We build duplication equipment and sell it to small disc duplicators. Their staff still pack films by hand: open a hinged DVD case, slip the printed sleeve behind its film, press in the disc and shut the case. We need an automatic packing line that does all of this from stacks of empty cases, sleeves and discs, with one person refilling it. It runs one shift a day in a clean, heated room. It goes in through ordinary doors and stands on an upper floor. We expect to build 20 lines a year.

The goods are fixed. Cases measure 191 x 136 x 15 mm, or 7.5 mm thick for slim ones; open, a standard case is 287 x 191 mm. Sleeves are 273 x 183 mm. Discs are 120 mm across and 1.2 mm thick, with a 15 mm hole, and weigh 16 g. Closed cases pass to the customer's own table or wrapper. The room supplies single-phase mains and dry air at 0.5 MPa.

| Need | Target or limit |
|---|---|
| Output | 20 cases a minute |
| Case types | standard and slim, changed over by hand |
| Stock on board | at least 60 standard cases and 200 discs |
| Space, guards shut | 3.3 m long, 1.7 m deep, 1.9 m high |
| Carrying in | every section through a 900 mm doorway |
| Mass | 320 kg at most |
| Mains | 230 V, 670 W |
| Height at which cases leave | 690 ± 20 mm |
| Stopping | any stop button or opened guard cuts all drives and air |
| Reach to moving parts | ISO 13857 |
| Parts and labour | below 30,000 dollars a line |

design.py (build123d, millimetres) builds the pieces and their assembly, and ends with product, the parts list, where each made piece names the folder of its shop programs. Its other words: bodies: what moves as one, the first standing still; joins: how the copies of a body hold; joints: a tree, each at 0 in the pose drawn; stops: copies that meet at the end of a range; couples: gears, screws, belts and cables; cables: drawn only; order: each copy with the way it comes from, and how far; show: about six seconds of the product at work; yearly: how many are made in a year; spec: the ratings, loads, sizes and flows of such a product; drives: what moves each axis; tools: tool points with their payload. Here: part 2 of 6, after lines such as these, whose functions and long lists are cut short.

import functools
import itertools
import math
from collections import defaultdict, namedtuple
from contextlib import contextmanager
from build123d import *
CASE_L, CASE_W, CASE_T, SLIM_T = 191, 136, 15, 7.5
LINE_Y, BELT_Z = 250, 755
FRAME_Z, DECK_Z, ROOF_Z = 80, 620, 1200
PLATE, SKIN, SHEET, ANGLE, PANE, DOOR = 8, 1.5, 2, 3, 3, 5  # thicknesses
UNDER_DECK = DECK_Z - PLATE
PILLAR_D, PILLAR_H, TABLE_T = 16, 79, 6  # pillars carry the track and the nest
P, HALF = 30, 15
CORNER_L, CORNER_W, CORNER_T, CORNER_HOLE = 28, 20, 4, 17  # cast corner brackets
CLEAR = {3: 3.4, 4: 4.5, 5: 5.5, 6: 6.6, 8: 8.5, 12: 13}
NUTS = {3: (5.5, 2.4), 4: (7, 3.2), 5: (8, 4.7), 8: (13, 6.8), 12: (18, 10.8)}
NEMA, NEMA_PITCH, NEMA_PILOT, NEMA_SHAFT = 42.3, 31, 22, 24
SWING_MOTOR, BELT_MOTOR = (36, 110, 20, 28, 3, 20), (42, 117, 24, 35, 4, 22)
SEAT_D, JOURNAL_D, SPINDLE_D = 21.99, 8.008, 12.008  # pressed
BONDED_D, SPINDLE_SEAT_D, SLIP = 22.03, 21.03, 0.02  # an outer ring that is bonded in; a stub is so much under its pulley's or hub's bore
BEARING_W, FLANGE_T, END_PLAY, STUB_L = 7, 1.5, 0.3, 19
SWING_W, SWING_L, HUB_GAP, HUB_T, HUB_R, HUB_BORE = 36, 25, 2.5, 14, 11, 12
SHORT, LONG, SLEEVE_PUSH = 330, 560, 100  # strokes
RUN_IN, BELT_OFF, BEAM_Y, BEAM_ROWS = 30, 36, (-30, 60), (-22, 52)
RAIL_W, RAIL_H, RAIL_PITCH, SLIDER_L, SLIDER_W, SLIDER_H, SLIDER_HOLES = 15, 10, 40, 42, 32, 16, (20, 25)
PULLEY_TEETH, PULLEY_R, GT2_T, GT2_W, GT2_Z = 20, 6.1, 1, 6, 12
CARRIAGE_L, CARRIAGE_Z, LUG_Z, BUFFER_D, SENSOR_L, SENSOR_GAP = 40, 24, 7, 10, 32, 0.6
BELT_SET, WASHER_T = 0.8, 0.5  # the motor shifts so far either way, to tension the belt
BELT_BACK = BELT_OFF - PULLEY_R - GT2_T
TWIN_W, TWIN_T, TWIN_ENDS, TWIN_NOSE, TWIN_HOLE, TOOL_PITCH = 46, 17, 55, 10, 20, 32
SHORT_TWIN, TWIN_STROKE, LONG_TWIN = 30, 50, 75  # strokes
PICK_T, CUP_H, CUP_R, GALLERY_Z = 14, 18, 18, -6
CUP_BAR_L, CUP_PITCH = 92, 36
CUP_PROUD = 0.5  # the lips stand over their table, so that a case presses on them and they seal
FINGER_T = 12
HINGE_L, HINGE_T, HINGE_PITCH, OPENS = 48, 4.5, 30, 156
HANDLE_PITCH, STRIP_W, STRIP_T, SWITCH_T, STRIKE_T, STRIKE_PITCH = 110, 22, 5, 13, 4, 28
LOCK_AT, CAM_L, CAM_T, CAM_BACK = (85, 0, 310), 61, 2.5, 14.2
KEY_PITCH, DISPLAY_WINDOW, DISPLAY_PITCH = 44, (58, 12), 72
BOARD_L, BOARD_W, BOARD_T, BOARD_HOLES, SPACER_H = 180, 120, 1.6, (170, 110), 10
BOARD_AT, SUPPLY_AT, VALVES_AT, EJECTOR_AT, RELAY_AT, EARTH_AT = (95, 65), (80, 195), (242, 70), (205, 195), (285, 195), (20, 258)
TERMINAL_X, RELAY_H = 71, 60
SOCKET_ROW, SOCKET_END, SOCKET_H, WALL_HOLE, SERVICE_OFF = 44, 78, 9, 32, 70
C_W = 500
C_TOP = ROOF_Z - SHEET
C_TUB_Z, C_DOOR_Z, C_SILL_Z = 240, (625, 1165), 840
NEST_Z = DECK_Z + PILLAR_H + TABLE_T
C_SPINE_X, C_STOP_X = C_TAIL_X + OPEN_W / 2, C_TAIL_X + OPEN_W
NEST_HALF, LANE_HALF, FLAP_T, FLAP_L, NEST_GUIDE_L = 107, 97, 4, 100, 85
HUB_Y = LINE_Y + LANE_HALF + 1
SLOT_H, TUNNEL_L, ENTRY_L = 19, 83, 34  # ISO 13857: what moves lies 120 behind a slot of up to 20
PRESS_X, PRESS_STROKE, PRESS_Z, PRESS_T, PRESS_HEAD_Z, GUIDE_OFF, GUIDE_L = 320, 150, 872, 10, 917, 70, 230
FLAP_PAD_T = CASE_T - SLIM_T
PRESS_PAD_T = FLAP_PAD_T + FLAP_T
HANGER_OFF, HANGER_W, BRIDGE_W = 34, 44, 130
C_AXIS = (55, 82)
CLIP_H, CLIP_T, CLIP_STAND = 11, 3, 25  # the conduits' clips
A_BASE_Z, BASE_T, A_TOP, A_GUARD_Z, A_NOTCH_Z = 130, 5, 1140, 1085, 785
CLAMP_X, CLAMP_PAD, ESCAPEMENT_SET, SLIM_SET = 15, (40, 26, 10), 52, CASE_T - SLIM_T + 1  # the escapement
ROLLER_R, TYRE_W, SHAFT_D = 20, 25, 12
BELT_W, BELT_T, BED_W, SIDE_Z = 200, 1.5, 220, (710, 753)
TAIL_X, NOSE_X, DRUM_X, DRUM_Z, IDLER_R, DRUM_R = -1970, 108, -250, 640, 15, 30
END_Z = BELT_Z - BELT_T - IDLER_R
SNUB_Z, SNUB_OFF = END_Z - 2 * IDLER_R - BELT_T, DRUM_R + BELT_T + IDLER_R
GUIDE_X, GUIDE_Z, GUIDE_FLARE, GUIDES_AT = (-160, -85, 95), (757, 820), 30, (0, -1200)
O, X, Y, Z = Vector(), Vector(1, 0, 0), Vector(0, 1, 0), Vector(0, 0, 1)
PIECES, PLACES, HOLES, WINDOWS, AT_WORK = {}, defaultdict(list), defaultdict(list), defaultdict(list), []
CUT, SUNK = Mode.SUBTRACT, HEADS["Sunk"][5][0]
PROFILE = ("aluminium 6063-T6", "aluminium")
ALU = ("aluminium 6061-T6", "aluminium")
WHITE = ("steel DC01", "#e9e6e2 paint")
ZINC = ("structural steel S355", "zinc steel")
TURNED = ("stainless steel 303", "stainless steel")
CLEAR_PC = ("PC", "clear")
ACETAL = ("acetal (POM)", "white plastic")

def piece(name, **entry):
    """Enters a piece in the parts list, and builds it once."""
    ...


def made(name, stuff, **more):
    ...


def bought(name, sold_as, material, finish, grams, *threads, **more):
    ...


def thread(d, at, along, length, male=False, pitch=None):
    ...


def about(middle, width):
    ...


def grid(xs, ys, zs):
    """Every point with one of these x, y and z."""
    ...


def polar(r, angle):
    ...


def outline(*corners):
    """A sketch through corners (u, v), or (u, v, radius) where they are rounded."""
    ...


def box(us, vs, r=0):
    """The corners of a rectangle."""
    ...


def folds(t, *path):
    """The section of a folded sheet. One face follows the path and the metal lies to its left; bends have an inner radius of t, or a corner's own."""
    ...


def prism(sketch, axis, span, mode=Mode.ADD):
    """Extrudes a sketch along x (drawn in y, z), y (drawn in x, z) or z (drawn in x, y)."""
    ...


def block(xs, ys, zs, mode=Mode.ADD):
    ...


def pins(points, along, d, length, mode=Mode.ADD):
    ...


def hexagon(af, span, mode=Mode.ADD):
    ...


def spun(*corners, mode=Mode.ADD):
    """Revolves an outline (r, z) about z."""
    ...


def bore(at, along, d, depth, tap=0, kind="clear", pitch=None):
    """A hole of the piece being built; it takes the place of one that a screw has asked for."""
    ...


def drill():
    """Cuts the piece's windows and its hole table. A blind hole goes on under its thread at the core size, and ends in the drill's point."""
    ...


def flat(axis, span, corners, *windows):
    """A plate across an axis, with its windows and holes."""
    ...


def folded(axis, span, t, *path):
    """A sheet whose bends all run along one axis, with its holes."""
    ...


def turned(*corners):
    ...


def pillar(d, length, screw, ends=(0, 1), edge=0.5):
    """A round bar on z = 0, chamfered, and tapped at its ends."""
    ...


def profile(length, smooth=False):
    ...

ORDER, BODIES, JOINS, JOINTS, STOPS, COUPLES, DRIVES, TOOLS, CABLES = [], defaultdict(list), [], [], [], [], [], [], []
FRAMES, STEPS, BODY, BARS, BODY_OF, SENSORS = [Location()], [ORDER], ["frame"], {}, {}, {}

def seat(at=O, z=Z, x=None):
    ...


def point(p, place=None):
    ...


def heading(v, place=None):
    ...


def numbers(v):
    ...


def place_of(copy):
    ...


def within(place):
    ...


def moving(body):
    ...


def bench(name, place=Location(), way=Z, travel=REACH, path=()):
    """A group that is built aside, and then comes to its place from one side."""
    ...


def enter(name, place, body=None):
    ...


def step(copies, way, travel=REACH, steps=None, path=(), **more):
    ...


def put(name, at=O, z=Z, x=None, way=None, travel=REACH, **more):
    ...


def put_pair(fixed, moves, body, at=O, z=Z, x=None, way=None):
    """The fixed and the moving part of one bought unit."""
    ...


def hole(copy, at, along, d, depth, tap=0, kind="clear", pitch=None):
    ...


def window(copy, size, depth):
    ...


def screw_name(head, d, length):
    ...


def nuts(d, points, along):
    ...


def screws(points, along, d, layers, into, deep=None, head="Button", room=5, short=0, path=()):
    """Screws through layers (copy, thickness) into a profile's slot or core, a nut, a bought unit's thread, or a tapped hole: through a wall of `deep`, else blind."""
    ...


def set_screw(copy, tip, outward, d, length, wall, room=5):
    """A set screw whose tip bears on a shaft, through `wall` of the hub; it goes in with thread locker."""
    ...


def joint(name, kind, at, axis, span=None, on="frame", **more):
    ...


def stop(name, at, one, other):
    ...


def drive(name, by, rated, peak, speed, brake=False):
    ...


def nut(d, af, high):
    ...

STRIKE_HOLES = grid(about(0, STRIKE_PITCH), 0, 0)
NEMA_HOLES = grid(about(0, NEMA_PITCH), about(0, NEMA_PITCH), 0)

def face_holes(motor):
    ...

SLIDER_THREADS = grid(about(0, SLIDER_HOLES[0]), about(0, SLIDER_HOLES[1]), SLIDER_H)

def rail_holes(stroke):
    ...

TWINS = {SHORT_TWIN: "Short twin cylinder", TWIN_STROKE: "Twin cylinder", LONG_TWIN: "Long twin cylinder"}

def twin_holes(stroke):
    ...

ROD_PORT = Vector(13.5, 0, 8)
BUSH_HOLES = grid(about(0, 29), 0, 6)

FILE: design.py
@bought("Fitting", "push-in fitting M5, for 4 mm tube", "brass", "chrome", 3, thread(5, O, -Z, 4, True))
def make_fitting():
    with BuildPart() as fitting:
        spun((1.2, -4), (2.5, -4), (2.5, 0), (4.5, 0), (4.5, 13), (3.8, 16), (2.05, 16), (2.05, 5), (1.2, 5))
    return fitting.part


@bought("Tyre", "urethane roller ring 40 x 25, bore 12, 50 Shore A", "urethane rubber", "#3a3a3a rubber", 35)
def make_tyre():
    with BuildPart() as tyre:
        spun(*box((SHAFT_D / 2, ROLLER_R), about(0, TYRE_W)))
    return tyre.part


PAD_HOLES = grid(about(0, 24), 0, 0)


@bought("Clamp pad", "gripper pad 40 x 26 x 10, urethane on a steel back, two M4 threads", "steel and urethane", "#3a3a3a rubber", 45, *[thread(4, p, Z, 6) for p in PAD_HOLES])
def make_clamp_pad():
    length, width, high = CLAMP_PAD
    with BuildPart() as pad:
        prism(outline(*box(about(0, length), about(0, width), 2)), "z", (0, high))
        pins(PAD_HOLES, Z, 4, 6, CUT)
    return pad.part


RETARD_T, RETARD_HOLES = 12, [p + Z * 20 for p in PAD_HOLES]


@bought("Retard pad", "separator pad for a friction feeder, 40 wide, urethane ramp on a slotted steel back", "steel and urethane", "#3a3a3a rubber", 40)
def make_retard_pad():
    with BuildPart() as pad:
        prism(outline((0, 1.8), (RETARD_T - 4, 0), (RETARD_T, 0), (RETARD_T, 28), (0, 28)), "x", about(0, 40))
        for p in RETARD_HOLES:
            prism(outline(*box(about(p.X, CLEAR[4]), about(p.Z, 7), 2.2)), "y", (0, RETARD_T), CUT)
    return pad.part


def ring(inner, outer, flange=0, width=BEARING_W):
    with BuildPart() as part:
        spun(*box((inner / 2, outer / 2), (0, width)))
        if flange:
            spun(*box((outer / 2, flange / 2), (width - FLANGE_T, width)))
    return part.part


FLANGED = "flanged ball bearing F608, 8 x 22 x 7, sealed"
THIN, THIN_W = "ball bearing 6801, 12 x 21 x 5, sealed", 5


@piece("Bearing inner ring", bought="BEARING 608")
def make_bearing_inner_ring():
    return ring(8, 12.5)


@piece("Bearing outer ring", bought="BEARING 608")
def make_bearing_outer_ring():
    return ring(12.6, 22)


@bought("Flanged bearing inner ring", FLANGED, "bearing steel", "ground steel", 4)
def make_flanged_bearing_inner_ring():
    return ring(8, 12.5)


@bought("Flanged bearing outer ring", FLANGED, "bearing steel", "ground steel", 9)
def make_flanged_bearing_outer_ring():
    return ring(12.6, 22, 25)


@bought("Spindle bearing inner ring", THIN, "bearing steel", "ground steel", 2)
def make_spindle_bearing_inner_ring():
    return ring(12, 15, width=THIN_W)


@bought("Spindle bearing outer ring", THIN, "bearing steel", "ground steel", 4)
def make_spindle_bearing_outer_ring():
    return ring(15.1, 21, width=THIN_W)


STOP_BUTTON = "emergency stop button 22 mm, 34 mm head, twist release, 2 NC"


@bought("Stop button", STOP_BUTTON, "PA6", "#d0202a plastic", 23, thread(22, O, -Z, 13, True, 1.5))
def make_stop_button():
    with BuildPart() as button:
        spun((0, -13), (11, -13), (11, 0), (14.5, 0), (14.5, 8), (17, 10), (17, 21, 5), (0, 22))
    return button.part


@bought("Stop contacts", STOP_BUTTON, "PA6", "black plastic", 32, thread(22, O, -Z, 12, pitch=1.5))
def make_stop_contacts():
    with BuildPart() as contacts:
        pins([O], -Z, 29, 14)
        block(about(0, 22), about(0, 30), (-44, -14))
        pins([O], -Z, 22, 12, CUT)
    return contacts.part


@bought("Stop legend", "yellow legend ring 48 for a stop button", "PC", "#e6c84a plastic", 1)
def make_stop_legend():
    with BuildPart() as legend:
        spun(*box((11.15, 24), (0, 0.5)))
    return legend.part


@bought("Key", "lit push button 16 mm, oblong 28 x 20, 24 V", "PC", "#d8d4d0 plastic", 8, thread(16, O, -Z, 12, True, 1))
def make_key():
    with BuildPart() as key:
        block(about(0, 28), about(0, 20), (0, 5))
        block(about(0, 23), about(0, 15), (5, 7))
        pins([O], -Z, 16, 12)
        pins([O], -Z, 13, 26)
    return key.part


@bought("Key nut", "panel nut M16 x 1", "PA6", "black plastic", 1, thread(16, O, Z, 4, pitch=1))
def make_key_nut():
    return nut(16, 19, 4)


@bought("Display", "character LCD module 16 x 1, 80 x 22, 5 V, serial", "glass", "#3c3f38 plastic", 28, *[thread(3, p, -Z, 6) for p in grid(about(0, DISPLAY_PITCH), 0, 0)])
def make_display():
    with BuildPart() as display:
        block(about(0, 80), about(0, 22), (-12, 0))
        block(about(0, DISPLAY_WINDOW[0] - 1), about(0, DISPLAY_WINDOW[1] - 1), (0, 1.5))
        pins(grid(about(0, DISPLAY_PITCH), 0, 0), -Z, 3, 6, CUT)
    return display.part


@bought("Power switch", "rocker switch 25 x 28, 2-pole, 10 A 24 V DC, snap-in", "PA6", "black plastic", 7)
def make_power_switch():
    with BuildPart() as switch:
        block(about(0, 25), about(0, 28), (0, 2))
        prism(outline((-10, 2), (10, 2), (10, 6), (0, 3.5), (-10, 3)), "x", about(0, 19))
        block(about(0, 22), about(0, 25), (-18, 0))
        prism(outline((-13.1, -SHEET), (-12.5, -8), (12.5, -8), (13.1, -SHEET)), "x", about(0, 6))
        for side in (-1, 1):
            block(about(0, 8), about(side * 10.7, 1.6), (-18, -0.5), CUT)  # room for the catches to bend
    return switch.part


@bought("Inlet", "IEC appliance inlet C14 with two-pole switch, filter and fuse, 4 A, shrouded terminals, screwed", "PA6", "black plastic", 45)
def make_inlet():
    with BuildPart() as inlet:
        prism(outline(*box(about(0, 50), about(0, 36), 6)), "z", (0, 3))
        block(about(0, 27), about(0, 31), (-32, 0))
        block(about(0, 24), (-13, 3), (-14, 3), CUT)
        block(about(0, 20), (6, 15), (3, 7))  # rocker
        pins([(-7, -7, -14), (7, -7, -14), (0, -3, -14)], Z, 2.5, 13)
        pins(grid(about(0, 40), 0, 0), Z, CLEAR[3], 3, CUT)
    return inlet.part


def under(pitch, d, deep=6):
    return [thread(d, p, Z, deep) for p in grid(about(0, pitch), 0, 0)]


@bought("Power supply", "enclosed power supply 100-240 V to 24 V 150 W, 6.5 A, 159 x 97 x 30, with overload cut-out and finger-safe terminals", "aluminium", "aluminium", 480, *under(78, 3, 4))
def make_power_supply():
    with BuildPart() as supply:
        block(about(0, 159), about(0, 97), (0, 30))
        block(about(TERMINAL_X, 17), about(0, 94), (18, 30), CUT)  # terminals
        pins(grid(TERMINAL_X, [9.5 * k for k in range(-3, 4)], 18), Z, 6, 2)
        for k in range(8):
            block(about(14 * k - 60, 6), about(0, 70), (29, 30), CUT)  # vents
        pins(grid(about(0, 78), 0, 0), Z, 3, 4, CUT)
    return supply.part


RELAY_TERMINALS = dict(zip(("drives", "control", "loop", "link in", "link out"), grid(0, (-40, -20, 0, 20, 40), RELAY_H)))


@bought("Safety relay", "two-channel safety relay, force-guided contacts, 24 V, 8 A with 40 A inrush, monitored reset, PL e", "PA6", "#e6c84a plastic", 210, *under(30, 4, 8))
def make_safety_relay():
    with BuildPart() as relay:
        block(about(0, 45), about(0, 100), (0, RELAY_H - 8))
        for p in RELAY_TERMINALS.values():
            block(about(0, 36), about(p.Y, 12), (RELAY_H - 8, RELAY_H))  # plug-in terminals
        pins(grid(about(0, 30), 0, 0), Z, 4, 8, CUT)
    return relay.part


def valve_island(count, for_ejectors):
    """The dump valve comes first; the last valves, for the ejectors, have one port."""
    with BuildPart() as island:
        block(about(0, 100), about(0, 50), (0, 20))
        for k in range(count):
            x = 16 * (k - (count - 1) / 2)
            block(about(x, 15), (-40, 25), (20, 48))
            if k:
                pins(grid(x, (-4, 12) if k < count - for_ejectors else -4, 48), Z, 9, 10)  # push-in ports
        pins([(50, 0, 10)], X, 14, 12)
        pins(grid(about(0, 88), 0, 0), Z, 4, 8, CUT)
    return island.part


@bought("Valve island", "valve island, dump valve, three 5/2 and two 3/2 solenoid valves with exhaust throttles, 24 V 1 W, 8 bar", "aluminium", "#b8bcc0 plastic", 620, *under(88, 4, 8))
def make_valve_island():
    return valve_island(6, 2)


@bought("Small valve island", "valve island, dump valve, two 5/2 and one 3/2 solenoid valves with exhaust throttles, 24 V 1 W, 8 bar", "aluminium", "#b8bcc0 plastic", 490, *under(88, 4, 8))
def make_small_valve_island():
    return valve_island(4, 1)


def ejector_block(xs):
    with BuildPart() as ejectors:
        block(about(0, 76), about(0, 36), (0, 34))
        pins(grid(xs, about(0, 18), 34), Z, 9, 10)
        pins(grid(about(0, 60), 0, 0), Z, 4, 8, CUT)
    return ejectors.part


NOZZLES_X = {"Ejector": (-20,), "Ejectors": about(0, 40)}


@bought("Ejectors", "twin vacuum ejector 0.7 mm with vacuum switches and silencers", "PA6", "#b8bcc0 plastic", 140, *under(60, 4, 8))
def make_ejectors():
    return ejector_block(NOZZLES_X["Ejectors"])


@bought("Ejector", "vacuum ejector 0.5 mm with vacuum switch and silencer", "PA6", "#b8bcc0 plastic", 90, *under(60, 4, 8))
def make_ejector():
    return ejector_block(NOZZLES_X["Ejector"])


@bought("Regulator", "air filter regulator G1/4 with gauge, 0.5 to 8 bar", "aluminium", "#b8bcc0 plastic", 260, *under(28, 4, 8))
def make_regulator():
    with BuildPart() as regulator:
        block(about(0, 40), about(0, 40), (0, 40))
        pins([(0, 20, 20)], Y, 28, 40)  # knob
        pins([(0, -20, 20)], -Y, 34, 65)  # bowl
        pins([Z * 40], Z, 36, 14)  # gauge
        pins([(-34, 0, 20)], X, 14, 68)
        pins(grid(about(0, 28), 0, 0), Z, 4, 8, CUT)
    return regulator.part


@bought("Board spacer", "hexagon standoff M3 x 10, male and female", "brass", "brass", 2, thread(3, O, -Z, 5, True), thread(3, Z * SPACER_H, -Z, 6))
def make_board_spacer():
    with BuildPart() as spacer:
        hexagon(5.5, (0, SPACER_H))
        pins([O], -Z, 3, 5)
        pins([Z * SPACER_H], -Z, 3, 6, CUT)
    return spacer.part


def rubber_ring(d, t=PLATE):
    r = d / 2
    with BuildPart() as part:
        spun((r - 2, 2), (r + 2, 2, 1), (r + 2, 0), (r, 0), (r, -t), (r + 0.6, -t), (r, -t - 2), (r - 2, -t - 2))
    return part.part


@bought("Grommet", "rubber grommet, hole 32, for a plate of 8", "rubber", "black rubber", 3)
def make_grommet():
    return rubber_ring(32)


@bought("Small grommet", "rubber grommet, hole 17, for a plate of 8", "rubber", "black rubber", 1.5)
def make_small_grommet():
    return rubber_ring(17)


@bought("Wall grommet", "rubber grommet, hole 32, for sheet of 1.5", "rubber", "black rubber", 2)
def make_wall_grommet():
    return rubber_ring(WALL_HOLE, SKIN)


@bought("Small wall grommet", "rubber grommet, hole 10, for sheet of 1.5", "rubber", "black rubber", 0.5)
def make_small_wall_grommet():
    return rubber_ring(10, SKIN)


@bought("Blind grommet", "blind grommet, hole 46, for sheet of 1.5", "rubber", "#a5a3a6 rubber", 6)
def make_blind_grommet():
    with BuildPart() as cap:
        add(rubber_ring(46, SKIN))
        pins([Z * 0.5], Z, 44, SKIN)
    return cap.part


VENT, VENT_HOLES = (126, 56), grid(about(0, 138), about(0, 60), 0)


@bought("Vent grille", "vent grille 150 x 75, slots of 2.5", "ABS", "black plastic", 30)
def make_vent_grille():
    with BuildPart() as grille:
        prism(outline(*box(about(0, 150), about(0, 75), 4)), "z", (0, 3))
        for k in range(9):
            block(about(0, VENT[0] - 4), about(6 * k - 24, 2.5), (0, 3), CUT)
        pins(VENT_HOLES, Z, CLEAR[3], 3, CUT)
    return grille.part


CLIP_AT = Vector(0, 17, 0)


@bought("Chain clip", "saddle clip for a cable chain or conduit of 18", "PA6", "black plastic", 5)
def make_chain_clip():
    with BuildPart() as clip:
        pins([(-6, 0, CLIP_H)], X, 2 * CLIP_H, 12)
        block(about(0, 12), (0, 23), (0, CLIP_T))
        pins([(-6, 0, CLIP_H)], X, 18.5, 12, CUT)
        pins([CLIP_AT], Z, CLEAR[5], CLIP_T, CUT)
    return clip.part


@bought("Clip spacer", "spacer sleeve 5.3 x 10 x 25", "aluminium", "aluminium", 4)
def make_clip_spacer():
    return ring(5.3, 10, width=CLIP_STAND)


@bought("Knob", "knurled thumb screw M5 x 8, head 20", "stainless steel", "chrome", 25, thread(5, O, -Z, 8, True))
def make_knob():
    with BuildPart() as knob:
        spun((0, -8), (2.5, -8), (2.5, 0), (5, 0), (5, 6), (10, 6), (10, 14, 1), (0, 14))
    return knob.part


@bought("Earth lug", "earth ring terminal M5 with serrated lock washer", "brass", "tin", 1)
def make_earth_lug():
    with BuildPart() as lug:
        pins([O], Z, 10, 1)
        block((0, 16), about(0, 5), (0, 1))
        block((8, 16), about(0, 5), (1, 4))
        pins([O], Z, 5.3, 1, CUT)
    return lug.part


@bought("Speed controller", "DC motor speed controller in a case, 24 V 4 A, with knob, switch and run input", "ABS", "black plastic", 220, *under(80, 4, 10))
def make_speed_controller():
    with BuildPart() as controller:
        prism(outline(*box(about(0, 110), about(0, 66), 4)), "z", (0, 36))
        pins([(-14, 0, 36)], Z, 24, 12)
        block(about(30, 14), about(0, 22), (36, 40))
        pins(grid(about(0, 80), 0, 0), Z, 4, 10, CUT)
    return controller.part


@bought("Conveyor belt", "flat conveyor belt, antistatic PU on fabric, 200 wide, 1.5 thick, 5 N/mm at 1 % stretch, closed by a spiral lace", "rubber", "#5a5358 rubber", 1500, flexible=True)
def make_conveyor_belt():
    def loop(grow):
        """Round the end rollers, over the snub rollers and under the drum."""
        end, drum, snub = IDLER_R + grow, DRUM_R + grow, IDLER_R + BELT_T - grow
        with BuildSketch() as inside:
            with Locations(((TAIL_X + NOSE_X) / 2, END_Z)):
                SlotCenterToCenter(NOSE_X - TAIL_X, 2 * end)
            with Locations((DRUM_X, SNUB_Z)):
                Rectangle(2 * SNUB_OFF, END_Z - SNUB_Z, align=(Align.CENTER, Align.MIN))
                Rectangle(2 * drum, SNUB_Z - DRUM_Z, align=(Align.CENTER, Align.MAX))
                with GridLocations(2 * SNUB_OFF, 0, 2, 1):
                    Circle(snub, mode=CUT)
            with Locations((DRUM_X, DRUM_Z)):
                Circle(drum)
        return inside.sketch
    with BuildPart() as belt:
        prism(loop(BELT_T), "y", about(0, BELT_W))
        prism(loop(0), "y", about(0, BELT_W), CUT)
    return belt.part


# ---------------------------------------------------------------- Pieces and units that the modules share

def beam(stroke):
    return flat("z", (-PLATE, 0), box((-25, stroke + 2 * RUN_IN + 15), BEAM_Y, 3))


@made("Short beam", ALU)
def make_short_beam():
    return beam(SHORT)


@made("Long beam", ALU)
def make_long_beam():
    return beam(LONG)


@made("Sleeve beam", ALU)
def make_sleeve_beam():
    return beam(SLEEVE_PUSH)


@made("Carriage", ALU)
def make_carriage():
    """It lies on the slider; its lug backs the belt"""
    with BuildPart() as carriage:
        block(about(0, CARRIAGE_L), (-20, BELT_BACK + GT2_T), (SLIDER_H, CARRIAGE_Z))
        block(about(0, CARRIAGE_L), (20, BELT_BACK), (LUG_Z, SLIDER_H))
        drill()
    return carriage.part


@made("Belt jaw", ZINC)
def make_belt_jaw():
    """It squeezes the belt's teeth, which aren't drawn, by 0.4"""
    return flat("y", (BELT_BACK + GT2_T, BELT_BACK + GT2_T + ANGLE), box(about(0, 16), (8, CARRIAGE_Z), 1))


def motor_seat(plate, t, pilot, points, d, case, play=0):
    """A motor's face at z = 0 against a plate of t; with play, it shifts in wide holes under washers."""
    hole(plate, O, Z, pilot + 0.5 + 2 * play, t)
    if play:
        for p in points:
            hole(plate, p, Z, d + 2 * play, t)
        step([enter("Washer", seat(p + Z * t)) for p in points], Z, 10)
        plate, t = None, t + WASHER_T
    screws([p + Z * t for p in points], -Z, d, [(plate, t)], case, 4.5 if points is NEMA_HOLES else 7)


def stepper(body, plate, play=0):
    case, shaft = put_pair("Stepper", "Stepper shaft", body, way=-Z)
    motor_seat(plate, PLATE, NEMA_PILOT, NEMA_HOLES, 3, case, play)
    joint(body, "hinge", O, Z)
    return case, shaft


def pulley(body, at, out=Z, name="Pulley", r=2, wall=6):
    """A pulley whose set screw bears on the shaft at r; `at` is the belt's middle, and the hub lies behind it."""
    with moving(body), within(seat(at, out)):
        wheel = put(name, travel=30)
        set_screw(wheel, (r, 0, -8), X, 3, min(wall, 5), wall)
    return wheel


def loop_belt(name, follower, driver):
    """A belt over two pulleys; the follower is the smaller one, if they differ."""
    own = [FRAMES[-1].inverse() * place_of(wheel) for wheel in (follower, driver)]
    belt = put(name, point(O, own[0]), heading(Z, own[0]), point(O, own[1]) - point(O, own[0]), in_place="threaded")  # looped over both pulleys
    COUPLES.append({"follows": BODY_OF[follower], "drive": BODY_OF[driver], "between": [follower, driver], "belt": belt})


def roller_motor(body, plate):
    """A stepper that is shifted in its holes to tension its belt, and its pulley beyond the plate."""
    return stepper(body + " motor", plate, BELT_SET), pulley(body + " motor", Z * (PLATE + GT2_Z))


def swing_motor(body, plate, t, span, turn=0):
    """The shaft's flat faces `turn` degrees from x."""
    case, shaft = enter("Swing motor", seat()), enter("Swing motor shaft", Rot(0, 0, turn), body)
    step([case, shaft], -Z)
    motor_seat(plate, t, SWING_MOTOR[2], face_holes(SWING_MOTOR), 3, case)
    joint(body, "hinge", O, Z, span)
    drive(body, (case, shaft), 3, 6, 360)


def guideway(body, size, stroke, plate, at):
    """A rail on the plate at z = 0, and its slider."""
    track = put(f"{size} guide rail")
    screws(rail_holes(stroke), -Z, 3, [(None, RAIL_H - 4.5)], plate, PLATE, "Cap")
    with moving(body):
        slider = put("Slider", (at, 0, 0), way=X, travel=stroke + 2 * SLIDER_L)
    joint(body, "slide", (at, 0, SLIDER_H), X, (-at, stroke - at))
    return slider


def sensor(name, serves, plate, t, at, looks, proud):
    hole(plate, at, -looks, 8, t, t, "tapped", 1)
    SENSORS[serves] = put(name, Vector(at) + looks * proud, looks, way=-looks, travel=50)
    put("Sensor nut", Vector(at) - looks * t, -looks, travel=35)


def belt_axis(body, size, stroke, at):
    """A stepper draws a carriage along x; it stands `at` from the motor's end."""
    base = put(f"{size} beam")
    with within(Pos(RUN_IN, 0, 0)):
        slider = guideway(body, size, stroke, base, at)
        for x, end in ((-(SLIDER_L + BUFFER_D) / 2, -at), (stroke + (SLIDER_L + BUFFER_D) / 2, stroke - at)):
            hole(base, (x, 0, 0), -Z, 4, PLATE, PLATE, "tapped")
            stop(body, end, slider, put("Buffer", (x, 0, 0), travel=30))
        sensor("Home sensor", body, base, PLATE, (4, 24.5, 0), Z, LUG_Z - SENSOR_GAP)
    with within(Pos(0, BELT_OFF, -PLATE)):
        case, shaft = stepper(body + " motor", base, BELT_SET)
    wheel = pulley(body + " motor", (0, BELT_OFF, GT2_Z))
    far = Vector(stroke + 2 * RUN_IN, BELT_OFF, GT2_Z)
    sleeve, idler = put_pair("Idler sleeve", "Idler pulley", body + " idler", far)
    screws([far + Z * 6], -Z, 4, [(None, GT2_Z + 6)], base, PLATE, "Cap")
    joint(body + " idler", "hinge", far, Z)
    belt = put(f"{size} belt", (0, BELT_OFF, GT2_Z), in_place="threaded")  # looped over both pulleys
    with moving(body), within(Pos(RUN_IN + at, 0, 0)):
        carriage, jaw = put("Carriage", travel=40), put("Belt jaw", travel=40)
        screws(grid(about(0, 9), BELT_BACK + GT2_T + ANGLE, 20), -Y, 3, [(jaw, ANGLE)], carriage)
    # The motor drives the carriage, which is clamped to one strand and is no wheel: 40 mm a turn
    COUPLES.append({"follows": body + " motor", "drive": body, "ratio": 9, "between": [wheel, carriage], "belt": belt})
    COUPLES.append({"follows": body + " idler", "drive": body + " motor", "between": [idler, wheel], "belt": belt})
    drive(body, (case, shaft), 40, 80, 600)
    return base, carriage, slider, FRAMES[-1] * Pos(RUN_IN + at, 0, 0)


def on_carriage(axis, tool, t):
    """Four screws hold the tool and the carriage on the slider."""
    _, carriage, slider, place = axis
    with within(FRAMES[-1].inverse() * place):
        screws([p + Z * (CARRIAGE_Z - SLIDER_H + t) for p in SLIDER_THREADS], -Z, 3, [(tool, t), (carriage, CARRIAGE_Z - SLIDER_H)], slider, 4.5, "Cap")


def axis_room(deck, t):
    """One opening in a deck for both the motor and the home switch of an axis that lies on it."""
    with within(Pos(10, BELT_OFF, -PLATE)):
        window(deck, (68, 48), t)


def twin_cylinder(body, plate, t, out, face, at, fit_tool, stroke=TWIN_STROKE, stands=0):
    """A twin-rod cylinder with its mounting face on a plate; `at` is the middle of that face's front edge, and the rods stand so far out."""
    span = (-stands, stroke - stands)
    with within(Plane(at, x_dir=face.cross(-out), z_dir=-out).location):
        joint(body, "slide", O, -Z, span, BODY[-1])
        with bench(body + " unit", way=Y, travel=60):
            case, rods = enter(TWINS[stroke], seat()), enter(TWINS[stroke] + " rods", seat(Z * -stands), body)
            step([case, rods], Z)
            with moving(body), within(Pos(0, TWIN_T / 2, -TWIN_NOSE - stands)):
                fit_tool(rods)
        layers, into = ([(None, TWIN_T)], plate) if t >= PLATE else ([(None, TWIN_T), (plate, t)], "nut")
        screws(grid(0, TWIN_T, twin_holes(stroke)), -Y, 4, layers, into, t, "Cap")
    for end in span:
        stop(body, end, rods, case)
    drive(body, (case, rods), 50, 78, 400)
    return case, rods


def on_rods(name, t, holder, deep=7.5):
    """A tool under z = 0, on a cylinder's two threads or a plate's."""
    tool = put(name, way=-Z, travel=40)
    screws(grid(about(0, TOOL_PITCH), 0, -t), Z, 4, [(tool, t)], holder, deep)
    return tool


CUPS = [Vector(*polar(CUP_R, a), -PICK_T) for a in (90, 210, 330)]


@made("Pick plate", ALU)
def make_pick_plate():
    """Two galleries lead the vacuum from the fitting to the three cups; a set screw with thread sealant plugs the second."""
    bore((28, -CUP_R / 2, GALLERY_Z), -X, 5, 46, 6, "blind")
    bore((0, 28, GALLERY_Z), -Y, 4, 37, 5, "blind")
    for p in CUPS:
        bore(p, Z, 5, 8, 5.8, "blind")
    return flat("z", (-PICK_T, 0), box(about(0, 56), (-20, 28), 4))


def cups(plate, name, spots, fitting, out, plug, plug_d):
    step([enter(name, seat(p)) for p in spots], -Z, 30)
    put("Fitting", fitting, out, travel=30)
    put(screw_name("Set", plug_d, plug_d), plug, Y, travel=20)
    if BODY[-1] != "frame":
        TOOLS.append({"on": plate, "at": numbers(point((0, 0, -PICK_T - CUP_H))), "payload_kg": 0.1})


def pick_head(rods):
    cups(on_rods("Pick plate", PICK_T, rods), "Cup", CUPS, (28, -CUP_R / 2, GALLERY_Z), X, (0, 28, GALLERY_Z), 4)


CUP_ROW, GALLERY_ENDS = grid(0, (-CUP_PITCH, 0, CUP_PITCH), -PICK_T), grid(0, about(0, CUP_BAR_L), GALLERY_Z)


@made("Cup bar", ALU)
def make_cup_bar():
    """Three cups in a row, on a gallery that is drilled from both ends; a set screw with thread sealant plugs one"""
    for end, way in zip(GALLERY_ENDS, (Y, -Y)):
        bore(end, way, 5, CUP_BAR_L / 2 + 1, 6.5, "blind")
    for p in CUP_ROW:
        bore(p, Z, 5, 8, 5.8, "blind")
    return flat("z", (-PICK_T, 0), box(about(0, TWIN_W - 2), about(0, CUP_BAR_L), 4))


def cup_bar(holder, name="Small cup", deep=7.5):
    cups(on_rods("Cup bar", PICK_T, holder, deep), name, CUP_ROW, GALLERY_ENDS[0], -Y, GALLERY_ENDS[1], 5)


@made("Stop finger", ACETAL)
def make_stop_finger():
    return flat("z", (-FINGER_T, 0), box(about(0, TWIN_W - 2), about(0, TWIN_T - 2), 2))


def stop_finger(rods):
    on_rods("Stop finger", FINGER_T, rods)


@made("Pillar", ALU)
def make_pillar():
    return pillar(PILLAR_D, PILLAR_H, 5)


def pillars(deck, spots, z):
    """Pillars on a deck whose top is z."""
    stand = [put("Pillar", (x, y, z), travel=100) for x, y in spots]
    for copy, (x, y) in zip(stand, spots):
        screws([(x, y, z - PLATE)], Z, 5, [(deck, PLATE)], copy, 9)
    return stand


HOLDER_H = PILLAR_H + TABLE_T + CUP_PROUD - CUP_H - PICK_T


@made("Cup holder", ALU)
def make_cup_holder():
    """Its cups hold a case's tray down on a table: beside the latches while these are pulled open, or beside the spine while the lid is folded"""
    return flat("y", about(0, PLATE), box(about(0, TWIN_W), (0, HOLDER_H)))


def tray_cups(name, deck):
    with bench(name, travel=60):
        holder = put("Cup holder")
        with within(seat(Z * HOLDER_H, -Z, -X)):
            cup_bar(holder, "Large cup", None)
    screws(grid(about(0, 30), 0, -PLATE), Z, 4, [(deck, PLATE)], holder)


def cup_window(x, y):
    return box(about(x, 24), about(y, 2 * CUP_PITCH + 24), 11)


def on_pillars(plate, stand, spots, z):
    for copy, (x, y) in zip(stand, spots):
        screws([(x, y, z)], -Z, 5, [(plate, TABLE_T)], copy, 11, "Sunk")


SWING_H = PILLAR_H + TABLE_T + CASE_T / 2  # from the deck to the spine's axis


SPINDLE_SEATS, SPINDLE_END = (3, SWING_L - THIN_W), SWING_L + HUB_GAP + HUB_T


@made("Swing bracket", ALU)
def make_swing_bracket():
    """The spindle's bearings are bonded in its bore; the motor, whose face is at y = 0, centres itself in the spindle and carries no load"""
    r = SWING_W / 2
    bore(O, -Y, SPINDLE_SEAT_D, SWING_L, kind="reamed")
    bore((0, -SWING_L / 2 - 1.5, r), -Z, 5, r - 8)  # for the spindle's set screw
    return flat("y", (-SWING_L, 0), [(-r, -SWING_H), (r, -SWING_H), (r, r, 6), (-r, r, 6)])


@made("Swing spindle", TURNED)
def make_swing_spindle():
    """Bored for the motor's shaft; the hub's screw goes through its other end"""
    (near, far), r, stub = SPINDLE_SEATS, SPINDLE_D / 2, (HUB_BORE - SLIP) / 2
    bore(Z * near, Z, 8, 19, kind="reamed")
    collar = [(r, near + THIN_W), (7, near + THIN_W), (8.5, near + THIN_W + 1), (8.5, far - 1), (7, far), (r, far)]
    return turned((0, near), (r - 0.4, near), (r, near + 0.4), *collar, (r, SWING_L), (stub, SWING_L + 0.5), (stub, SPINDLE_END - 0.5), (stub - 0.5, SPINDLE_END), (0, SPINDLE_END))


def swing_unit(body, deck, span):
    """A swing motor and its spindle, which points to -y. It finds its zero by running slowly against the nest or the track."""
    with bench(body + " unit", travel=200):
        bracket = put("Swing bracket")
        with within(seat(O, -Y, X)):
            with moving(body), bench(body + " spindle", Rot(0, 0, 90), travel=40):
                spindle = put("Swing spindle")
                for z, way in zip(SPINDLE_SEATS, (-Z, Z)):
                    inner, outer = put_pair("Spindle bearing inner ring", "Spindle bearing outer ring", "frame", Z * z, way=way)
                    JOINS.extend([[inner, spindle, "press"], [outer, bracket, "glue"]])
            swing_motor(body, bracket, SWING_L, span, 90)
            with moving(body):
                set_screw(spindle, (0, 3, SWING_L / 2 + 1.5), Y, 4, 6, 5.5, 20)
    screws(grid(about(0, 22), -SWING_L / 2, -SWING_H - PLATE), Z, 5, [(deck, PLATE)], bracket)
    return spindle


def hub_bores(y, side):
    """A hub's bore from y on, and the hole for its screw in the face at `side`."""
    bore(Y * y, Y, HUB_BORE, HUB_T, kind="reamed")
    bore(Y * (y + HUB_T / 2) + side * HUB_R, -side, CLEAR[4], HUB_R - 4)


def pin_hub(hub, spindle, y, side):
    screws([Y * (y + HUB_T / 2) + side * HUB_R], -side, 4, [(hub, HUB_R - HUB_BORE / 2)], spindle, HUB_BORE)


def journals(span, stubs, middle):
    """A roller between plates at z = 0 and `span`: a journal and a shoulder for a flanged bearing at each end, and beyond it a stub for a pulley or coupling."""
    def end(stub):
        seat_z, r = FLANGE_T - BEARING_W, (8 - SLIP) / 2
        tip = seat_z - 0.5 - stub
        return [(0, tip), (3.5, tip), *[(r, tip + 0.5), (r, seat_z - 0.5)] * bool(stub), (JOURNAL_D / 2, seat_z), (JOURNAL_D / 2, FLANGE_T), *middle]
    return turned(*end(stubs[0]), *[(r, span - END_PLAY - z) for r, z in end(stubs[1])[::-1]])


def roller_shaft(span, stub=0):
    return journals(span, (stub, stub), [(SHAFT_D / 2 - 0.5, FLANGE_T), (SHAFT_D / 2, FLANGE_T + 0.5)])


Roller = namedtuple("Roller", "shaft tyres wheel rings place")


def roller(body, name, span, spots=(), way=Z, fit_wheel=lambda: None, axis=Z):
    """A shaft with its tyres. Both bearings are pressed on at the bench, by their inner rings."""
    with moving(body), bench(body + " with bearings", way=way, travel=60):
        shaft, rings = put(name), []
        tyres = [put("Tyre", Z * z, travel=450) for z in sorted(spots)]
        JOINS.extend([tyre, shaft, "glue"] for tyre in tyres)
        wheel = fit_wheel()
        for z, inward in ((0, Z), (span - END_PLAY, -Z)):
            inner, outer = put_pair("Flanged bearing inner ring", "Flanged bearing outer ring", "frame", Z * z + inward * (FLANGE_T - BEARING_W), inward, way=-inward)
            JOINS.append([inner, shaft, "press"])
            rings.append(outer)
    joint(body, "hinge", O, axis)
    return Roller(shaft, tyres, wheel, rings, FRAMES[-1])


def bond(rolled, plates, span):
    """The plates slip over a roller's outer rings, which retaining compound then holds."""
    with within(FRAMES[-1].inverse() * rolled.place):
        for ring_, plate, z, out in zip(rolled.rings, plates, (0, span), (-Z, Z)):
            hole(plate, Z * z, out, BONDED_D, PLATE, kind="reamed")
            JOINS.append([ring_, plate, "glue"])


def riding(body, at, way, rise, low, high):
    """A roller that its weight keeps at the foot of its slots, until the work lifts it."""
    joint(body, "slide", at, way, (0, rise), holds_by="load")
    stop(body, 0, *low)
    stop(body, rise, *high)


def slot(at, angle, length, d):
    """The corners of a slot with round ends, whose first centre is `at`."""
    way, r = Vector(polar(1, angle)), d / 2
    return [(*tuple(Vector(at) + way * u + Z.cross(way) * v)[:2], r - 0.05) for u, v in box((-r, length + r), (-r, r))]


def hinge_leaves(body, places, layers, into, kind="Hinge"):
    """Hinges on a door that lies on the bench; each place has the pin along x and the door at +y."""
    for place in places:
        with within(place):
            step([enter(kind + " base", seat(), "frame"), enter(kind + " leaf", seat(), body)], Z, 30)
            screws(grid(about(0, HINGE_PITCH), HALF, HINGE_T), -Z, 5, [(None, HINGE_T), *layers], into)


def hang(body, places, member, layers=(), kind="Hinge"):
    """The hinges' bases go on the frame."""
    for place in places:
        with within(place):
            screws(grid(about(0, HINGE_PITCH), -HALF, HINGE_T), -Z, 5, [(None, HINGE_T), *layers], member)
    with within(places[0]):
        joint(body, "hinge", Z * HINGE_T, X, (0, OPENS), holds_by=[f"{half}-{len(PLACES[half])}" for half in (kind + " base", kind + " leaf")])


def on_post(name, post):
    """A door's switch or stop."""
    copy = put(name, travel=30)
    screws(grid(about(0, 40), 0, SWITCH_T), -Z, 5, [(None, SWITCH_T)], post)
    return copy

def door_strike(pane, t, at, inward):
    """The switch's actuator is screwed on through the pane, with thread locker, and stays 1 off the switch."""
    with within(seat(at, inward, Z)):
        screws([p - Z * t for p in STRIKE_HOLES], Z, 3, [(pane, t)], put("Door strike", travel=20), STRIKE_T + 0.5)


def on_right_post(width, heights):
    return [Plane((width - P, 0, z), x_dir=Z, z_dir=-Y).location for z in heights]


def door_pane(width, zs):
    return flat("y", (0, DOOR), box((P + 2, width - P - 2), zs, 2))


def door_strip(width):
    return flat("y", (-STRIP_T, 0), box((P + 2, width - P - 2), (0, STRIP_W), 1))


def clear_door(body, pane, strip, width, zs, handle_z, heights, left, right):
    switch_z = zs[1] - 70
    with within(seat((P, HALF, switch_z), X, -Z)):
        on_post("Door switch", left)
    with within(seat((P, HALF, handle_z), X, -Z)):
        buffer = on_post("Door stop", left)
    with moving(body), bench(body + " leaf", way=-Y):
        door = put(pane)
        for z in (zs[0], zs[1] - STRIP_W):
            edge = put(strip, Z * z, way=-Y)
            screws(grid((60, width / 2, width - 60), DOOR, z + STRIP_W / 2), -Y, 4, [(door, DOOR)], edge, STRIP_T)
        handle = put("Handle", (P + 20, 0, handle_z), -Y, Z)
        screws(grid(P + 20, DOOR, about(handle_z, HANDLE_PITCH)), -Y, 5, [(door, DOOR)], handle, 10)
        door_strike(door, DOOR, (P + 8, DOOR, switch_z), Y)
        hinge_leaves(body, on_right_post(width, heights), [(door, DOOR)], "nut")
    hang(body, on_right_post(width, heights), right)
    stop(body, 0, door, buffer)


def panel(name, t, along, fixings, **placed):
    """A skin or guard, screwed into the slots of the profiles behind it: (profile, points on the panel's outer face)."""
    copy = put(name, way=-along, **placed)
    for member, points in fixings:
        screws(points, along, 5, [(copy, t)], member)
    return copy


def stop_button(plate, at, out=Z, t=SHEET):
    with within(seat(at, out)):
        hole(plate, O, -Z, 22.3, t)
        put("Stop legend", travel=20)
        put("Stop button", Z * 0.5, travel=30)
        put("Stop contacts", Z * -t, way=-Z, travel=20)


def key(plate, at, out=Z, t=SHEET):
    with within(seat(at, out)):
        hole(plate, O, -Z, 16.2, t)
        put("Key", travel=40)
        put("Key nut", Z * -t, -Z, travel=30)


def keys(plate, x, y, z, count):
    """A row of keys, with the display behind the first two."""
    for k in range(count):
        key(plate, (x + k * KEY_PITCH, y, z))
    with within(Pos(x + KEY_PITCH / 2, y + 38, z)):
        window(plate, DISPLAY_WINDOW, SHEET)
        screws(grid(about(0, DISPLAY_PITCH), 0, 0), -Z, 3, [(plate, SHEET)], put("Display", Z * -SHEET, way=-Z, travel=30), 6)


def power_switch(plate, at, out=Z, t=SHEET):
    """It switches the supply's 24 V; the mains stay in the cabinet."""
    with within(seat(at, out)):
        window(plate, (22.4, 25.2), t)
        JOINS.append([put("Power switch", travel=30), plate, "snap"])


def grommet(deck, at, d=32):
    hole(deck, at, -Z, d, PLATE)
    JOINS.append([put("Grommet" if d > 20 else "Small grommet", at, travel=30), deck, "snap"])


def wall_grommet(wall, at, out, d=WALL_HOLE):
    hole(wall, at, -out, d, SKIN)
    JOINS.append([put("Wall grommet" if d == WALL_HOLE else "Small wall grommet", at, out, travel=20), wall, "snap"])


def chain_clip(place, into, layers=(), deep=None):
    """It holds one end of a conduit, which runs along the place's x."""
    with within(place):
        put("Chain clip", travel=20)
        screws([CLIP_AT + Z * CLIP_T], -Z, 5, [(None, CLIP_T), *layers], into, deep)


def earth_stud(plate, at, inward, t):
    put("Earth lug", at, inward, travel=20)
    screws([Vector(at) - inward * t], inward, 5, [(plate, t), (None, 1)], "nut")


def earth_frame(member, at):
    """A lug under a rail. Its washer bridges the slot and, like the heads of the frame's screws, bites through the anodising"""
    put("Contact washer", at, -Z, travel=20)
    put("Earth lug", Vector(at) - Z * SHEET, -Z, travel=20)
    screws([Vector(at) - Z * (SHEET + 1)], Z, 5, [(None, SHEET + 1)], member)


def corner_bracket(post, member, along, z, up=Z):
    """In the corner between a post and the face at z of a rail that runs `along` from it."""
    foot_ = point(O, FRAMES[-1].inverse() * place_of(post))
    with within(seat(Vector(foot_.X, foot_.Y, z) + along * HALF, up, along)):
        put("Corner bracket", travel=20)
        screws([(CORNER_HOLE, 0, CORNER_T)], -Z, 5, [(None, CORNER_T)], member, room=30)
        screws([(CORNER_T, 0, CORNER_HOLE)], -X, 5, [(None, CORNER_T)], post, room=30)


BOARD_SPOTS = grid((*about(0, BOARD_HOLES[0]), 0), about(0, BOARD_HOLES[1]), 0)


@made("Controller board", ("FR4", "green"))
def make_controller_board():
    """Processor, three stepper drivers, a motor bridge, valve outputs, inputs and fuses"""
    with BuildPart() as board:
        block(about(0, BOARD_L), about(0, BOARD_W), (0, BOARD_T))
        pins(BOARD_SPOTS, Z, 3.2, BOARD_T, CUT)
    return board.part


def from_below(name, floor, t, at, pitch, d, deep):
    with within(Pos(*at)):
        screws(grid(about(0, pitch), 0, -t), Z, d, [(floor, t)], put(name, travel=80), deep)


def electrics(floor, t, valves="Valve island", ejectors="Ejectors"):
    """Board, supply, safety relay, valves, ejectors and earth stud on a floor whose top is z = 0"""
    with within(Pos(*BOARD_AT)):
        for p in BOARD_SPOTS:
            hole(floor, p, -Z, *((CLEAR[3], t) if t == SKIN else (3, t, t, "tapped")))
        spacers = [enter("Board spacer", seat(p)) for p in BOARD_SPOTS]
        step(spacers, Z, 30)
        if t == SKIN:
            nuts(3, [p - Z * t for p in BOARD_SPOTS], -Z)
        put("Controller board", Z * SPACER_H, travel=60)
        screws([p + Z * (SPACER_H + BOARD_T) for p in BOARD_SPOTS], -Z, 3, [(None, BOARD_T)], spacers[0], 6)
    from_below("Power supply", floor, t, SUPPLY_AT, 78, 3, 4)
    from_below(valves, floor, t, VALVES_AT, 88, 4, 8)
    from_below("Safety relay", floor, t, RELAY_AT, 30, 4, 8)
    earth_stud(floor, (*EARTH_AT, 0), Z, t)
    from_below(ejectors, floor, t, EJECTOR_AT, 60, 4, 8)


def services(wall, inlet, air):
    """Mains inlet and air regulator on the outside of a rear skin, with a grommet for the air tube and the signal leads"""
    with within(seat(inlet, Y, -X)):
        window(wall, (27.5, 31.5), SKIN)
        put("Inlet", travel=50)
        screws(grid(about(0, 40), 0, 3), -Z, 3, [(None, 3), (wall, SKIN)], "nut")
        earth_stud(wall, (0, -45, -SKIN), -Z, SKIN)
    with within(seat(air, Y, -X)):
        screws(grid(about(0, 28), 0, -SKIN), Z, 4, [(wall, SKIN)], put("Regulator", travel=50), 8)
        wall_grommet(wall, X * SERVICE_OFF, Z)


def feet(posts, spots, names=("Foot",) * 4):
    for post, (x, y), name in zip(posts, spots, names):
        hole(post, (x, y, FRAME_Z), Z, 8, 23, 20, "blind")
        with bench(f"foot of {post}", way=-Z, travel=30):
            put(name, (x, y, 0), x=X - Y)
            nuts(8, [(x, y, FRAME_Z - NUTS[8][1])], Z)


def cabinet_feet(base, xs, ys, lugs):
    for x, (y, lug) in itertools.product(xs, zip(ys, lugs)):
        hole(base, (x, y, A_BASE_Z), -Z, CLEAR[12], BASE_T)
        with bench(f"cabinet foot {len(PLACES['Cabinet foot']) + 1}", way=-Z, travel=40):
            put("Cabinet foot", (x, y, 0), x=lug)
            nuts(12, [(x, y, A_BASE_Z - BASE_T - NUTS[12][1])], Z)
        nuts(12, [(x, y, A_BASE_Z)], Z)


def notched(xs, ys, gap=0.5):
    """A rectangle with room for a post at each corner."""
    (x0, x1), (y0, y1), n = xs, ys, P + gap
    return [(x0 + n, y0), (x1 - n, y0), (x1 - n, y0 + n), (x1, y0 + n), (x1, y1 - n), (x1 - n, y1 - n), (x1 - n, y1), (x0 + n, y1), (x0 + n, y1 - n), (x0, y1 - n), (x0, y0 + n), (x0 + n, y0 + n)]


def tub(width, ys, rails_y, floor):
    """Floor and sides of a cabinet, between the side rails under a deck."""
    with BuildPart() as part:
        prism(folds(SKIN, (P, UNDER_DECK - 2), (P, floor), (width - P, floor), (width - P, UNDER_DECK - 2)), "y", ys)
        for y in rails_y:
            block((0, width), about(y, P + 2), (UNDER_DECK - P - 1, UNDER_DECK), CUT)
        drill()
    return part.part


# ---------------------------------------------------------------- Closer

C_SLOTS = (HALF, C_W - HALF)
NEST_PILLARS = [(x, y) for x in (300, 455) for y in about(LINE_Y, 2 * NEST_HALF - 44)]
C_RISER, C_GROMMETS, C_ELECTRICS = (360, 440), [(60, 40), (440, 40)], (90, 150, C_TUB_Z + SKIN)
FLAP_EDGE, BLADE_T, PAD_W, NEST_CUPS_X = -5, 5, 32, C_SPINE_X + 50
PADS_X = (-22, C_STOP_X - 2 - PAD_W / 2 - PRESS_X)
PRONG_L = SHORT_TWIN + PLATE
C_GATE = (C_STOP_X + TWIN_W / 2 - 1, LINE_Y + LANE_HALF + PRONG_L + TWIN_NOSE + 4)
C_BONDS, SIDE_GUARD_Z = ((240, 440, UNDER_DECK), (180, C_W - HALF, UNDER_DECK - P)), C_SILL_Z - 10
EXIT_Y, EXIT_Z, TUNNEL_BAR = about(LINE_Y, CASE_L + 7), (NEST_Z - 0.5, NEST_Z - 0.5 + SLOT_H), 20


@made("Closer post", PROFILE)
def make_closer_post():
    return profile(C_TOP - FRAME_Z)


@made("Closer rail", PROFILE)
def make_closer_rail():
    return profile(C_W - 2 * P)


@made("Closer deck", ALU)
def make_closer_deck():
    return flat("z", (UNDER_DECK, DECK_Z), notched((0, C_W), (0, C_W)))


@made("Closer tub", WHITE)
def make_closer_tub():
    return tub(C_W, (23, C_W - 1), C_SLOTS, C_TUB_Z)


@made("Closer back", WHITE)
def make_closer_back():
    return flat("y", (C_W, C_W + SKIN), box((3, C_W - 3), (C_TUB_Z, DECK_Z), 2))


@made("Cabinet door", WHITE)
def make_cabinet_door():
    x0, x1, z0, z1, edge = P + 2, C_W - P - 3, C_TUB_Z, UNDER_DECK - P - 2, 21.5
    with BuildPart() as door:
        prism(folds(SKIN, (edge, z1), (0, z1), (0, z0), (edge, z0)), "x", (x0 + 2 * SKIN, x1))
        prism(folds(SKIN, (x0, edge), (x0, 0), (x1, 0)), "z", (z0 + 2 * SKIN, z1 - 2 * SKIN))
        block((x0, x0 + SKIN), (9, edge), (LOCK_AT[2] - 10, LOCK_AT[2] + 38), CUT)  # the cam passes here into the post's slot
        drill()
    return door.part


@made("Closer roof", WHITE)
def make_closer_roof():
    return flat("z", (C_TOP, ROOF_Z), box((0, C_W), (0, C_W), 3))


@made("Closer side guard", CLEAR_PC)
def make_closer_side_guard():
    return flat("x", (0, PANE), box((4, C_W - 4), (SIDE_GUARD_Z, C_TOP - 2), 3))


@made("Entry guard", CLEAR_PC)
def make_entry_guard():
    """It comes down over the conveyor and its guides, and leaves the cases a slot"""
    low, top = SIDE_Z[0] - 4, C_TOP - 2
    half = [(BED_W / 2 + PLATE + 2, low, 1), (BED_W / 2 + PLATE + 2, BELT_Z + 2, 3.5), (LANE_HALF + 5, BELT_Z + 2, 1), (LANE_HALF + 5, GUIDE_Z[1] + 5, 3.5), (LANE_HALF - 3, GUIDE_Z[1] + 5, 3.5), (LANE_HALF - 3, BELT_Z + SLOT_H, 1)]
    arch = [(LINE_Y - off, z, r) for off, z, r in half] + [(LINE_Y + off, z, r) for off, z, r in half[::-1]]
    return flat("x", (-PANE, 0), [(4, low, 3), *arch, (C_W - 4, low, 3), (C_W - 4, top, 3), (4, top, 3)])


@made("Entry sill", CLEAR_PC)
def make_entry_sill():
    """Between the conveyor's sides it rises to 5 under the belt"""
    low, top, tongue, (y0, y1) = DECK_Z + 2, SIDE_Z[0] - 6, END_Z - IDLER_R - BELT_T - 5, about(LINE_Y, BED_W - 4)
    return flat("x", (-PANE, 0), [(4, low, 3), (C_W - 4, low, 3), (C_W - 4, top, 3), (y1, top, 1), (y1, tongue, 3), (y0, tongue, 3), (y0, top, 1), (4, top, 3)])


@made("Entry roof", WHITE)
def make_entry_roof():
    """It lengthens the entry's slot, between the guides, and so keeps fingers off the pinch wheels"""
    z = BELT_Z + SLOT_H
    return folded("y", about(LINE_Y, 2 * LANE_HALF - 2), SHEET, (-PANE - ENTRY_L, z), (-PANE, z), (-PANE, z + 26))


@made("Exit guard", CLEAR_PC)
def make_exit_guard():
    return flat("x", (C_W, C_W + PANE), box((4, C_W - 4), (DECK_Z + 44, SIDE_GUARD_Z - 2), 3), box(about(LINE_Y, EXIT_Y[1] - EXIT_Y[0] + 6), EXIT_Z, 3.2))


@made("Tunnel plate", CLEAR_PC)
def make_tunnel_plate():
    """Floor and roof of the exit. A closed case waits between them until the next one pushes it out"""
    return flat("z", (0, PANE), box((0, TUNNEL_L), (EXIT_Y[0] - TUNNEL_BAR, EXIT_Y[1] + TUNNEL_BAR), 3))


@made("Tunnel wall", ALU)
def make_tunnel_wall():
    return flat("z", (0, SLOT_H), box((0, TUNNEL_L), about(0, TUNNEL_BAR), 1))


@made("Closer rear guard", CLEAR_PC)
def make_closer_rear_guard():
    return flat("y", (C_W, C_W + PANE), box((4, C_W - 4), (DECK_Z + 2, C_TOP - 2), 3))


@made("Closer door", CLEAR_PC)
def make_closer_door():
    return door_pane(C_W, C_DOOR_Z)


@made("Closer door strip", ALU)
def make_closer_door_strip():
    return door_strip(C_W)


@made("Exit ledge", WHITE)
def make_exit_ledge():
    return folded("y", (P + 2, C_W - P - 2), SHEET, (C_W - P, DECK_Z + 40), (C_W, DECK_Z + 40), (C_W, UNDER_DECK - P + 4))


@made("Nest", ALU)
def make_nest():
    """Tray and spine lie on it, close behind the flap; the flap's hub swings through its notch, and its ear carries the stop cylinder."""
    x0, (y0, y1), (e0, e1), ear = C_SPINE_X + FLAP_EDGE + 1, about(LINE_Y, 2 * NEST_HALF), about(C_GATE[0], TWIN_W), C_GATE[1] + SHORT_TWIN + TWIN_ENDS - 8
    notch = [(C_SPINE_X + 50, y1, 2), (C_SPINE_X + 50, HUB_Y - 1, 2), (x0, HUB_Y - 1, 3)]
    return flat("z", (NEST_Z - TABLE_T, NEST_Z), [(x0, y0 - 4, 3), (C_W - 0.5, y0 - 4, 3), (C_W - 0.5, y1, 3), (e1, y1, 3), (e1, ear, 3), (e0, ear, 3), (e0, y1, 3), *notch], cup_window(NEST_CUPS_X, LINE_Y))


@made("Nest guide", ALU)
def make_nest_guide():
    """Low enough for the discharge blade to pass over it."""
    return flat("z", (0, 4), [(0, 2), (12, 5), (NEST_GUIDE_L - 12, 5), (NEST_GUIDE_L, 2), (NEST_GUIDE_L, -5), (0, -5)])


@made("Nest finger", ACETAL)
def make_nest_finger():
    """Only its prong enters the lane, short of the closed case that waits in the exit"""
    end = TWIN_W / 2 - 1
    return flat("y", about(0, TWIN_T - 2), [(-end, 0), (end, 0), (end, -PRONG_L, 1), (end - 14, -PRONG_L, 1), (end - 14, -PLATE, 9), (-end, -PLATE, 1)])


def nest_finger(rods):
    finger = put("Nest finger", way=-Z, travel=30)
    for x, t in zip(about(0, TOOL_PITCH), (PLATE, PRONG_L)):
        screws([(x, 0, -t)], Z, 4, [(finger, t)], rods, 7.5)


@made("Flap", ALU)
def make_flap():
    """It lies under the lid, folds it over the spine's axis at x = 0, and holds it down while the press snaps the latches beyond its edge."""
    (y0, y1), x0, x1, z = about(LINE_Y, CASE_L - 4), -FLAP_L, FLAP_EDGE, -CASE_T / 2
    ear = HUB_Y + HUB_T
    return flat("z", (z - FLAP_T, z), [(x0, y0, 8), (x1, y0, 2), (x1, ear, 2), (-45, ear, 2), (-45, y1, 6), (x0, y1, 8)], box((20 - FLAP_L, -40), about(LINE_Y, 120), 12))


@made("Flap hub", ALU)
def make_flap_hub():
    hub_bores(HUB_Y, Z)
    return flat("y", (HUB_Y, HUB_Y + HUB_T), [(-45, -CASE_T / 2), (HUB_R, -CASE_T / 2, 2), (HUB_R, HUB_R, 5), (-45, HUB_R, 2)])


@made("Discharge blade", ("structural steel S355", WHITE[1]))
def make_discharge_blade():
    """Its foot stands on the carriage, and its arm reaches across the nest; it waits under the conveyor's nose, and first nudges the open case up to its stop."""
    y, foot, face = C_AXIS[1], DECK_Z + PLATE + CARRIAGE_Z, 37
    low, high = NEST_Z + 5, NEST_Z + 16
    with BuildPart() as blade:
        prism(folds(BLADE_T, (-CARRIAGE_L / 2, foot), (face, foot, 1.5 * BLADE_T), (face, foot + 20)), "y", (y - 30, y + 30))
        prism(outline((y - 30, foot + 20), (y + 30, foot + 20), (y + 46, low, 6), (LINE_Y - 80, low), (LINE_Y - 76, NEST_Z + 1.5), (LINE_Y + 85, NEST_Z + 1.5, 2), (LINE_Y + 85, high, 2), (y + 62, high), (y + 46, high + 3, 4), (y + 40, foot + 125, 4), (y - 5, foot + 125, 4)), "x", (face - BLADE_T, face))
        drill()
    return blade.part


@made("Press bridge", ALU)
def make_press_bridge():
    return flat("z", (C_TOP - P - PLATE, C_TOP - P), box(about(PRESS_X, BRIDGE_W), (7, C_W - 7), 3), *[box(about(PRESS_X, 80), about(y, 120), 15) for y in (115, C_W - 115)])


@made("Press hanger", ALU)
def make_press_hanger():
    top, wide, stem = C_TOP - P - PLATE - PRESS_HEAD_Z, BRIDGE_W / 2, HANGER_W / 2
    return flat("y", about(0, PLATE), [(-stem, 0), (stem, 0), (stem, top - 140, 10), (wide, top - 60, 10), (wide, top), (-wide, top), (-wide, top - 60, 10), (-stem, top - 140, 10)])


@made("Press head", ALU)
def make_press_head():
    return flat("z", (-PLATE, 0), box(about(0, 60), about(0, 2 * GUIDE_OFF + 36), 6))


@made("Press plate", ALU, threads=[thread(8, O, Z, PRESS_T)])
def make_press_plate():
    return flat("z", (0, PRESS_T), box((-60, C_STOP_X - 2 - PRESS_X), about(0, CASE_L - 11), 6), box((22, 62), about(0, 110), 10))


def press_pad(t):
    return flat("z", (-t, 0), box(about(0, PAD_W), about(0, CASE_L - 21), 4))


@made("Press pad", ACETAL)
def make_press_pad():
    """It snaps the latches."""
    return press_pad(PRESS_PAD_T)


@made("Flap pad", ACETAL)
def make_flap_pad():
    """It then meets the flap that lies on the lid, so that the rods carry no moment. For slim cases it comes off, and the plate meets the flap."""
    return press_pad(FLAP_PAD_T)


@made("Guide rod", ("hardened shaft steel", "ground steel"))
def make_guide_rod():
    return pillar(10, GUIDE_L, 5, (0,))


def fit_press():
    with within(Pos(PRESS_X, LINE_Y, PRESS_HEAD_Z)):
        head = put("Press head")
        hole(head, O, -Z, 22.2, PLATE)
        cylinder, rod = put_pair("Press cylinder", "Press cylinder rod", "closing press")
        put("Panel nut", Z * -PLATE, -Z, travel=50)
        put("Check valve", ROD_PORT, X, travel=30)  # it holds the press up when the air is dumped
        for y in about(0, 2 * GUIDE_OFF):
            hole(head, (0, y, 0), -Z, 19, PLATE, kind="reamed")
            put("Ball bush", (0, y, 0), travel=40)
            screws([p + Y * y for p in BUSH_HOLES], -Z, 4, [(None, 6)], head, PLATE, "Cap")
        hangers = [put("Press hanger", (0, y, 0)) for y in about(0, 2 * HANGER_OFF)]
        for hanger, y in zip(hangers, about(0, 2 * HANGER_OFF)):
            screws(grid(about(0, 30), y, -PLATE), Z, 4, [(head, PLATE)], hanger, head="Cap")
        joint("closing press", "slide", O, -Z, (0, PRESS_STROKE))
    bridge = put("Press bridge")
    for hanger, y in zip(hangers, about(LINE_Y, 2 * HANGER_OFF)):
        screws(grid(about(PRESS_X, 100), y, C_TOP - P), -Z, 4, [(bridge, PLATE)], hanger, head="Cap")
    with moving("closing press"), within(Pos(PRESS_X, LINE_Y, PRESS_Z)):
        nuts(8, [(0, 0, PRESS_T + NUTS[8][1])], -Z)
        with bench("press plate", way=-Z, travel=50):
            plate = put("Press plate")
            for name, x, t in zip(("Flap pad", "Press pad"), PADS_X, (FLAP_PAD_T, PRESS_PAD_T)):
                screws(grid(x, about(0, 100), PRESS_T), -Z, 4, [(plate, PRESS_T)], put(name, X * x, way=-Z, travel=30), t)
        hole(plate, O, Z, 8, PRESS_T, PRESS_T, "tapped")
        for y in about(0, 2 * GUIDE_OFF):
            screws([(0, y, 0)], Z, 5, [(plate, PRESS_T)], put("Guide rod", (0, y, PRESS_T), travel=45), 11, "Sunk")
    for end in (0, PRESS_STROKE):
        stop("closing press", end, rod, cylinder)
    drive("closing press", (cylinder, rod), 110, 157, 400, brake=True)
    return bridge
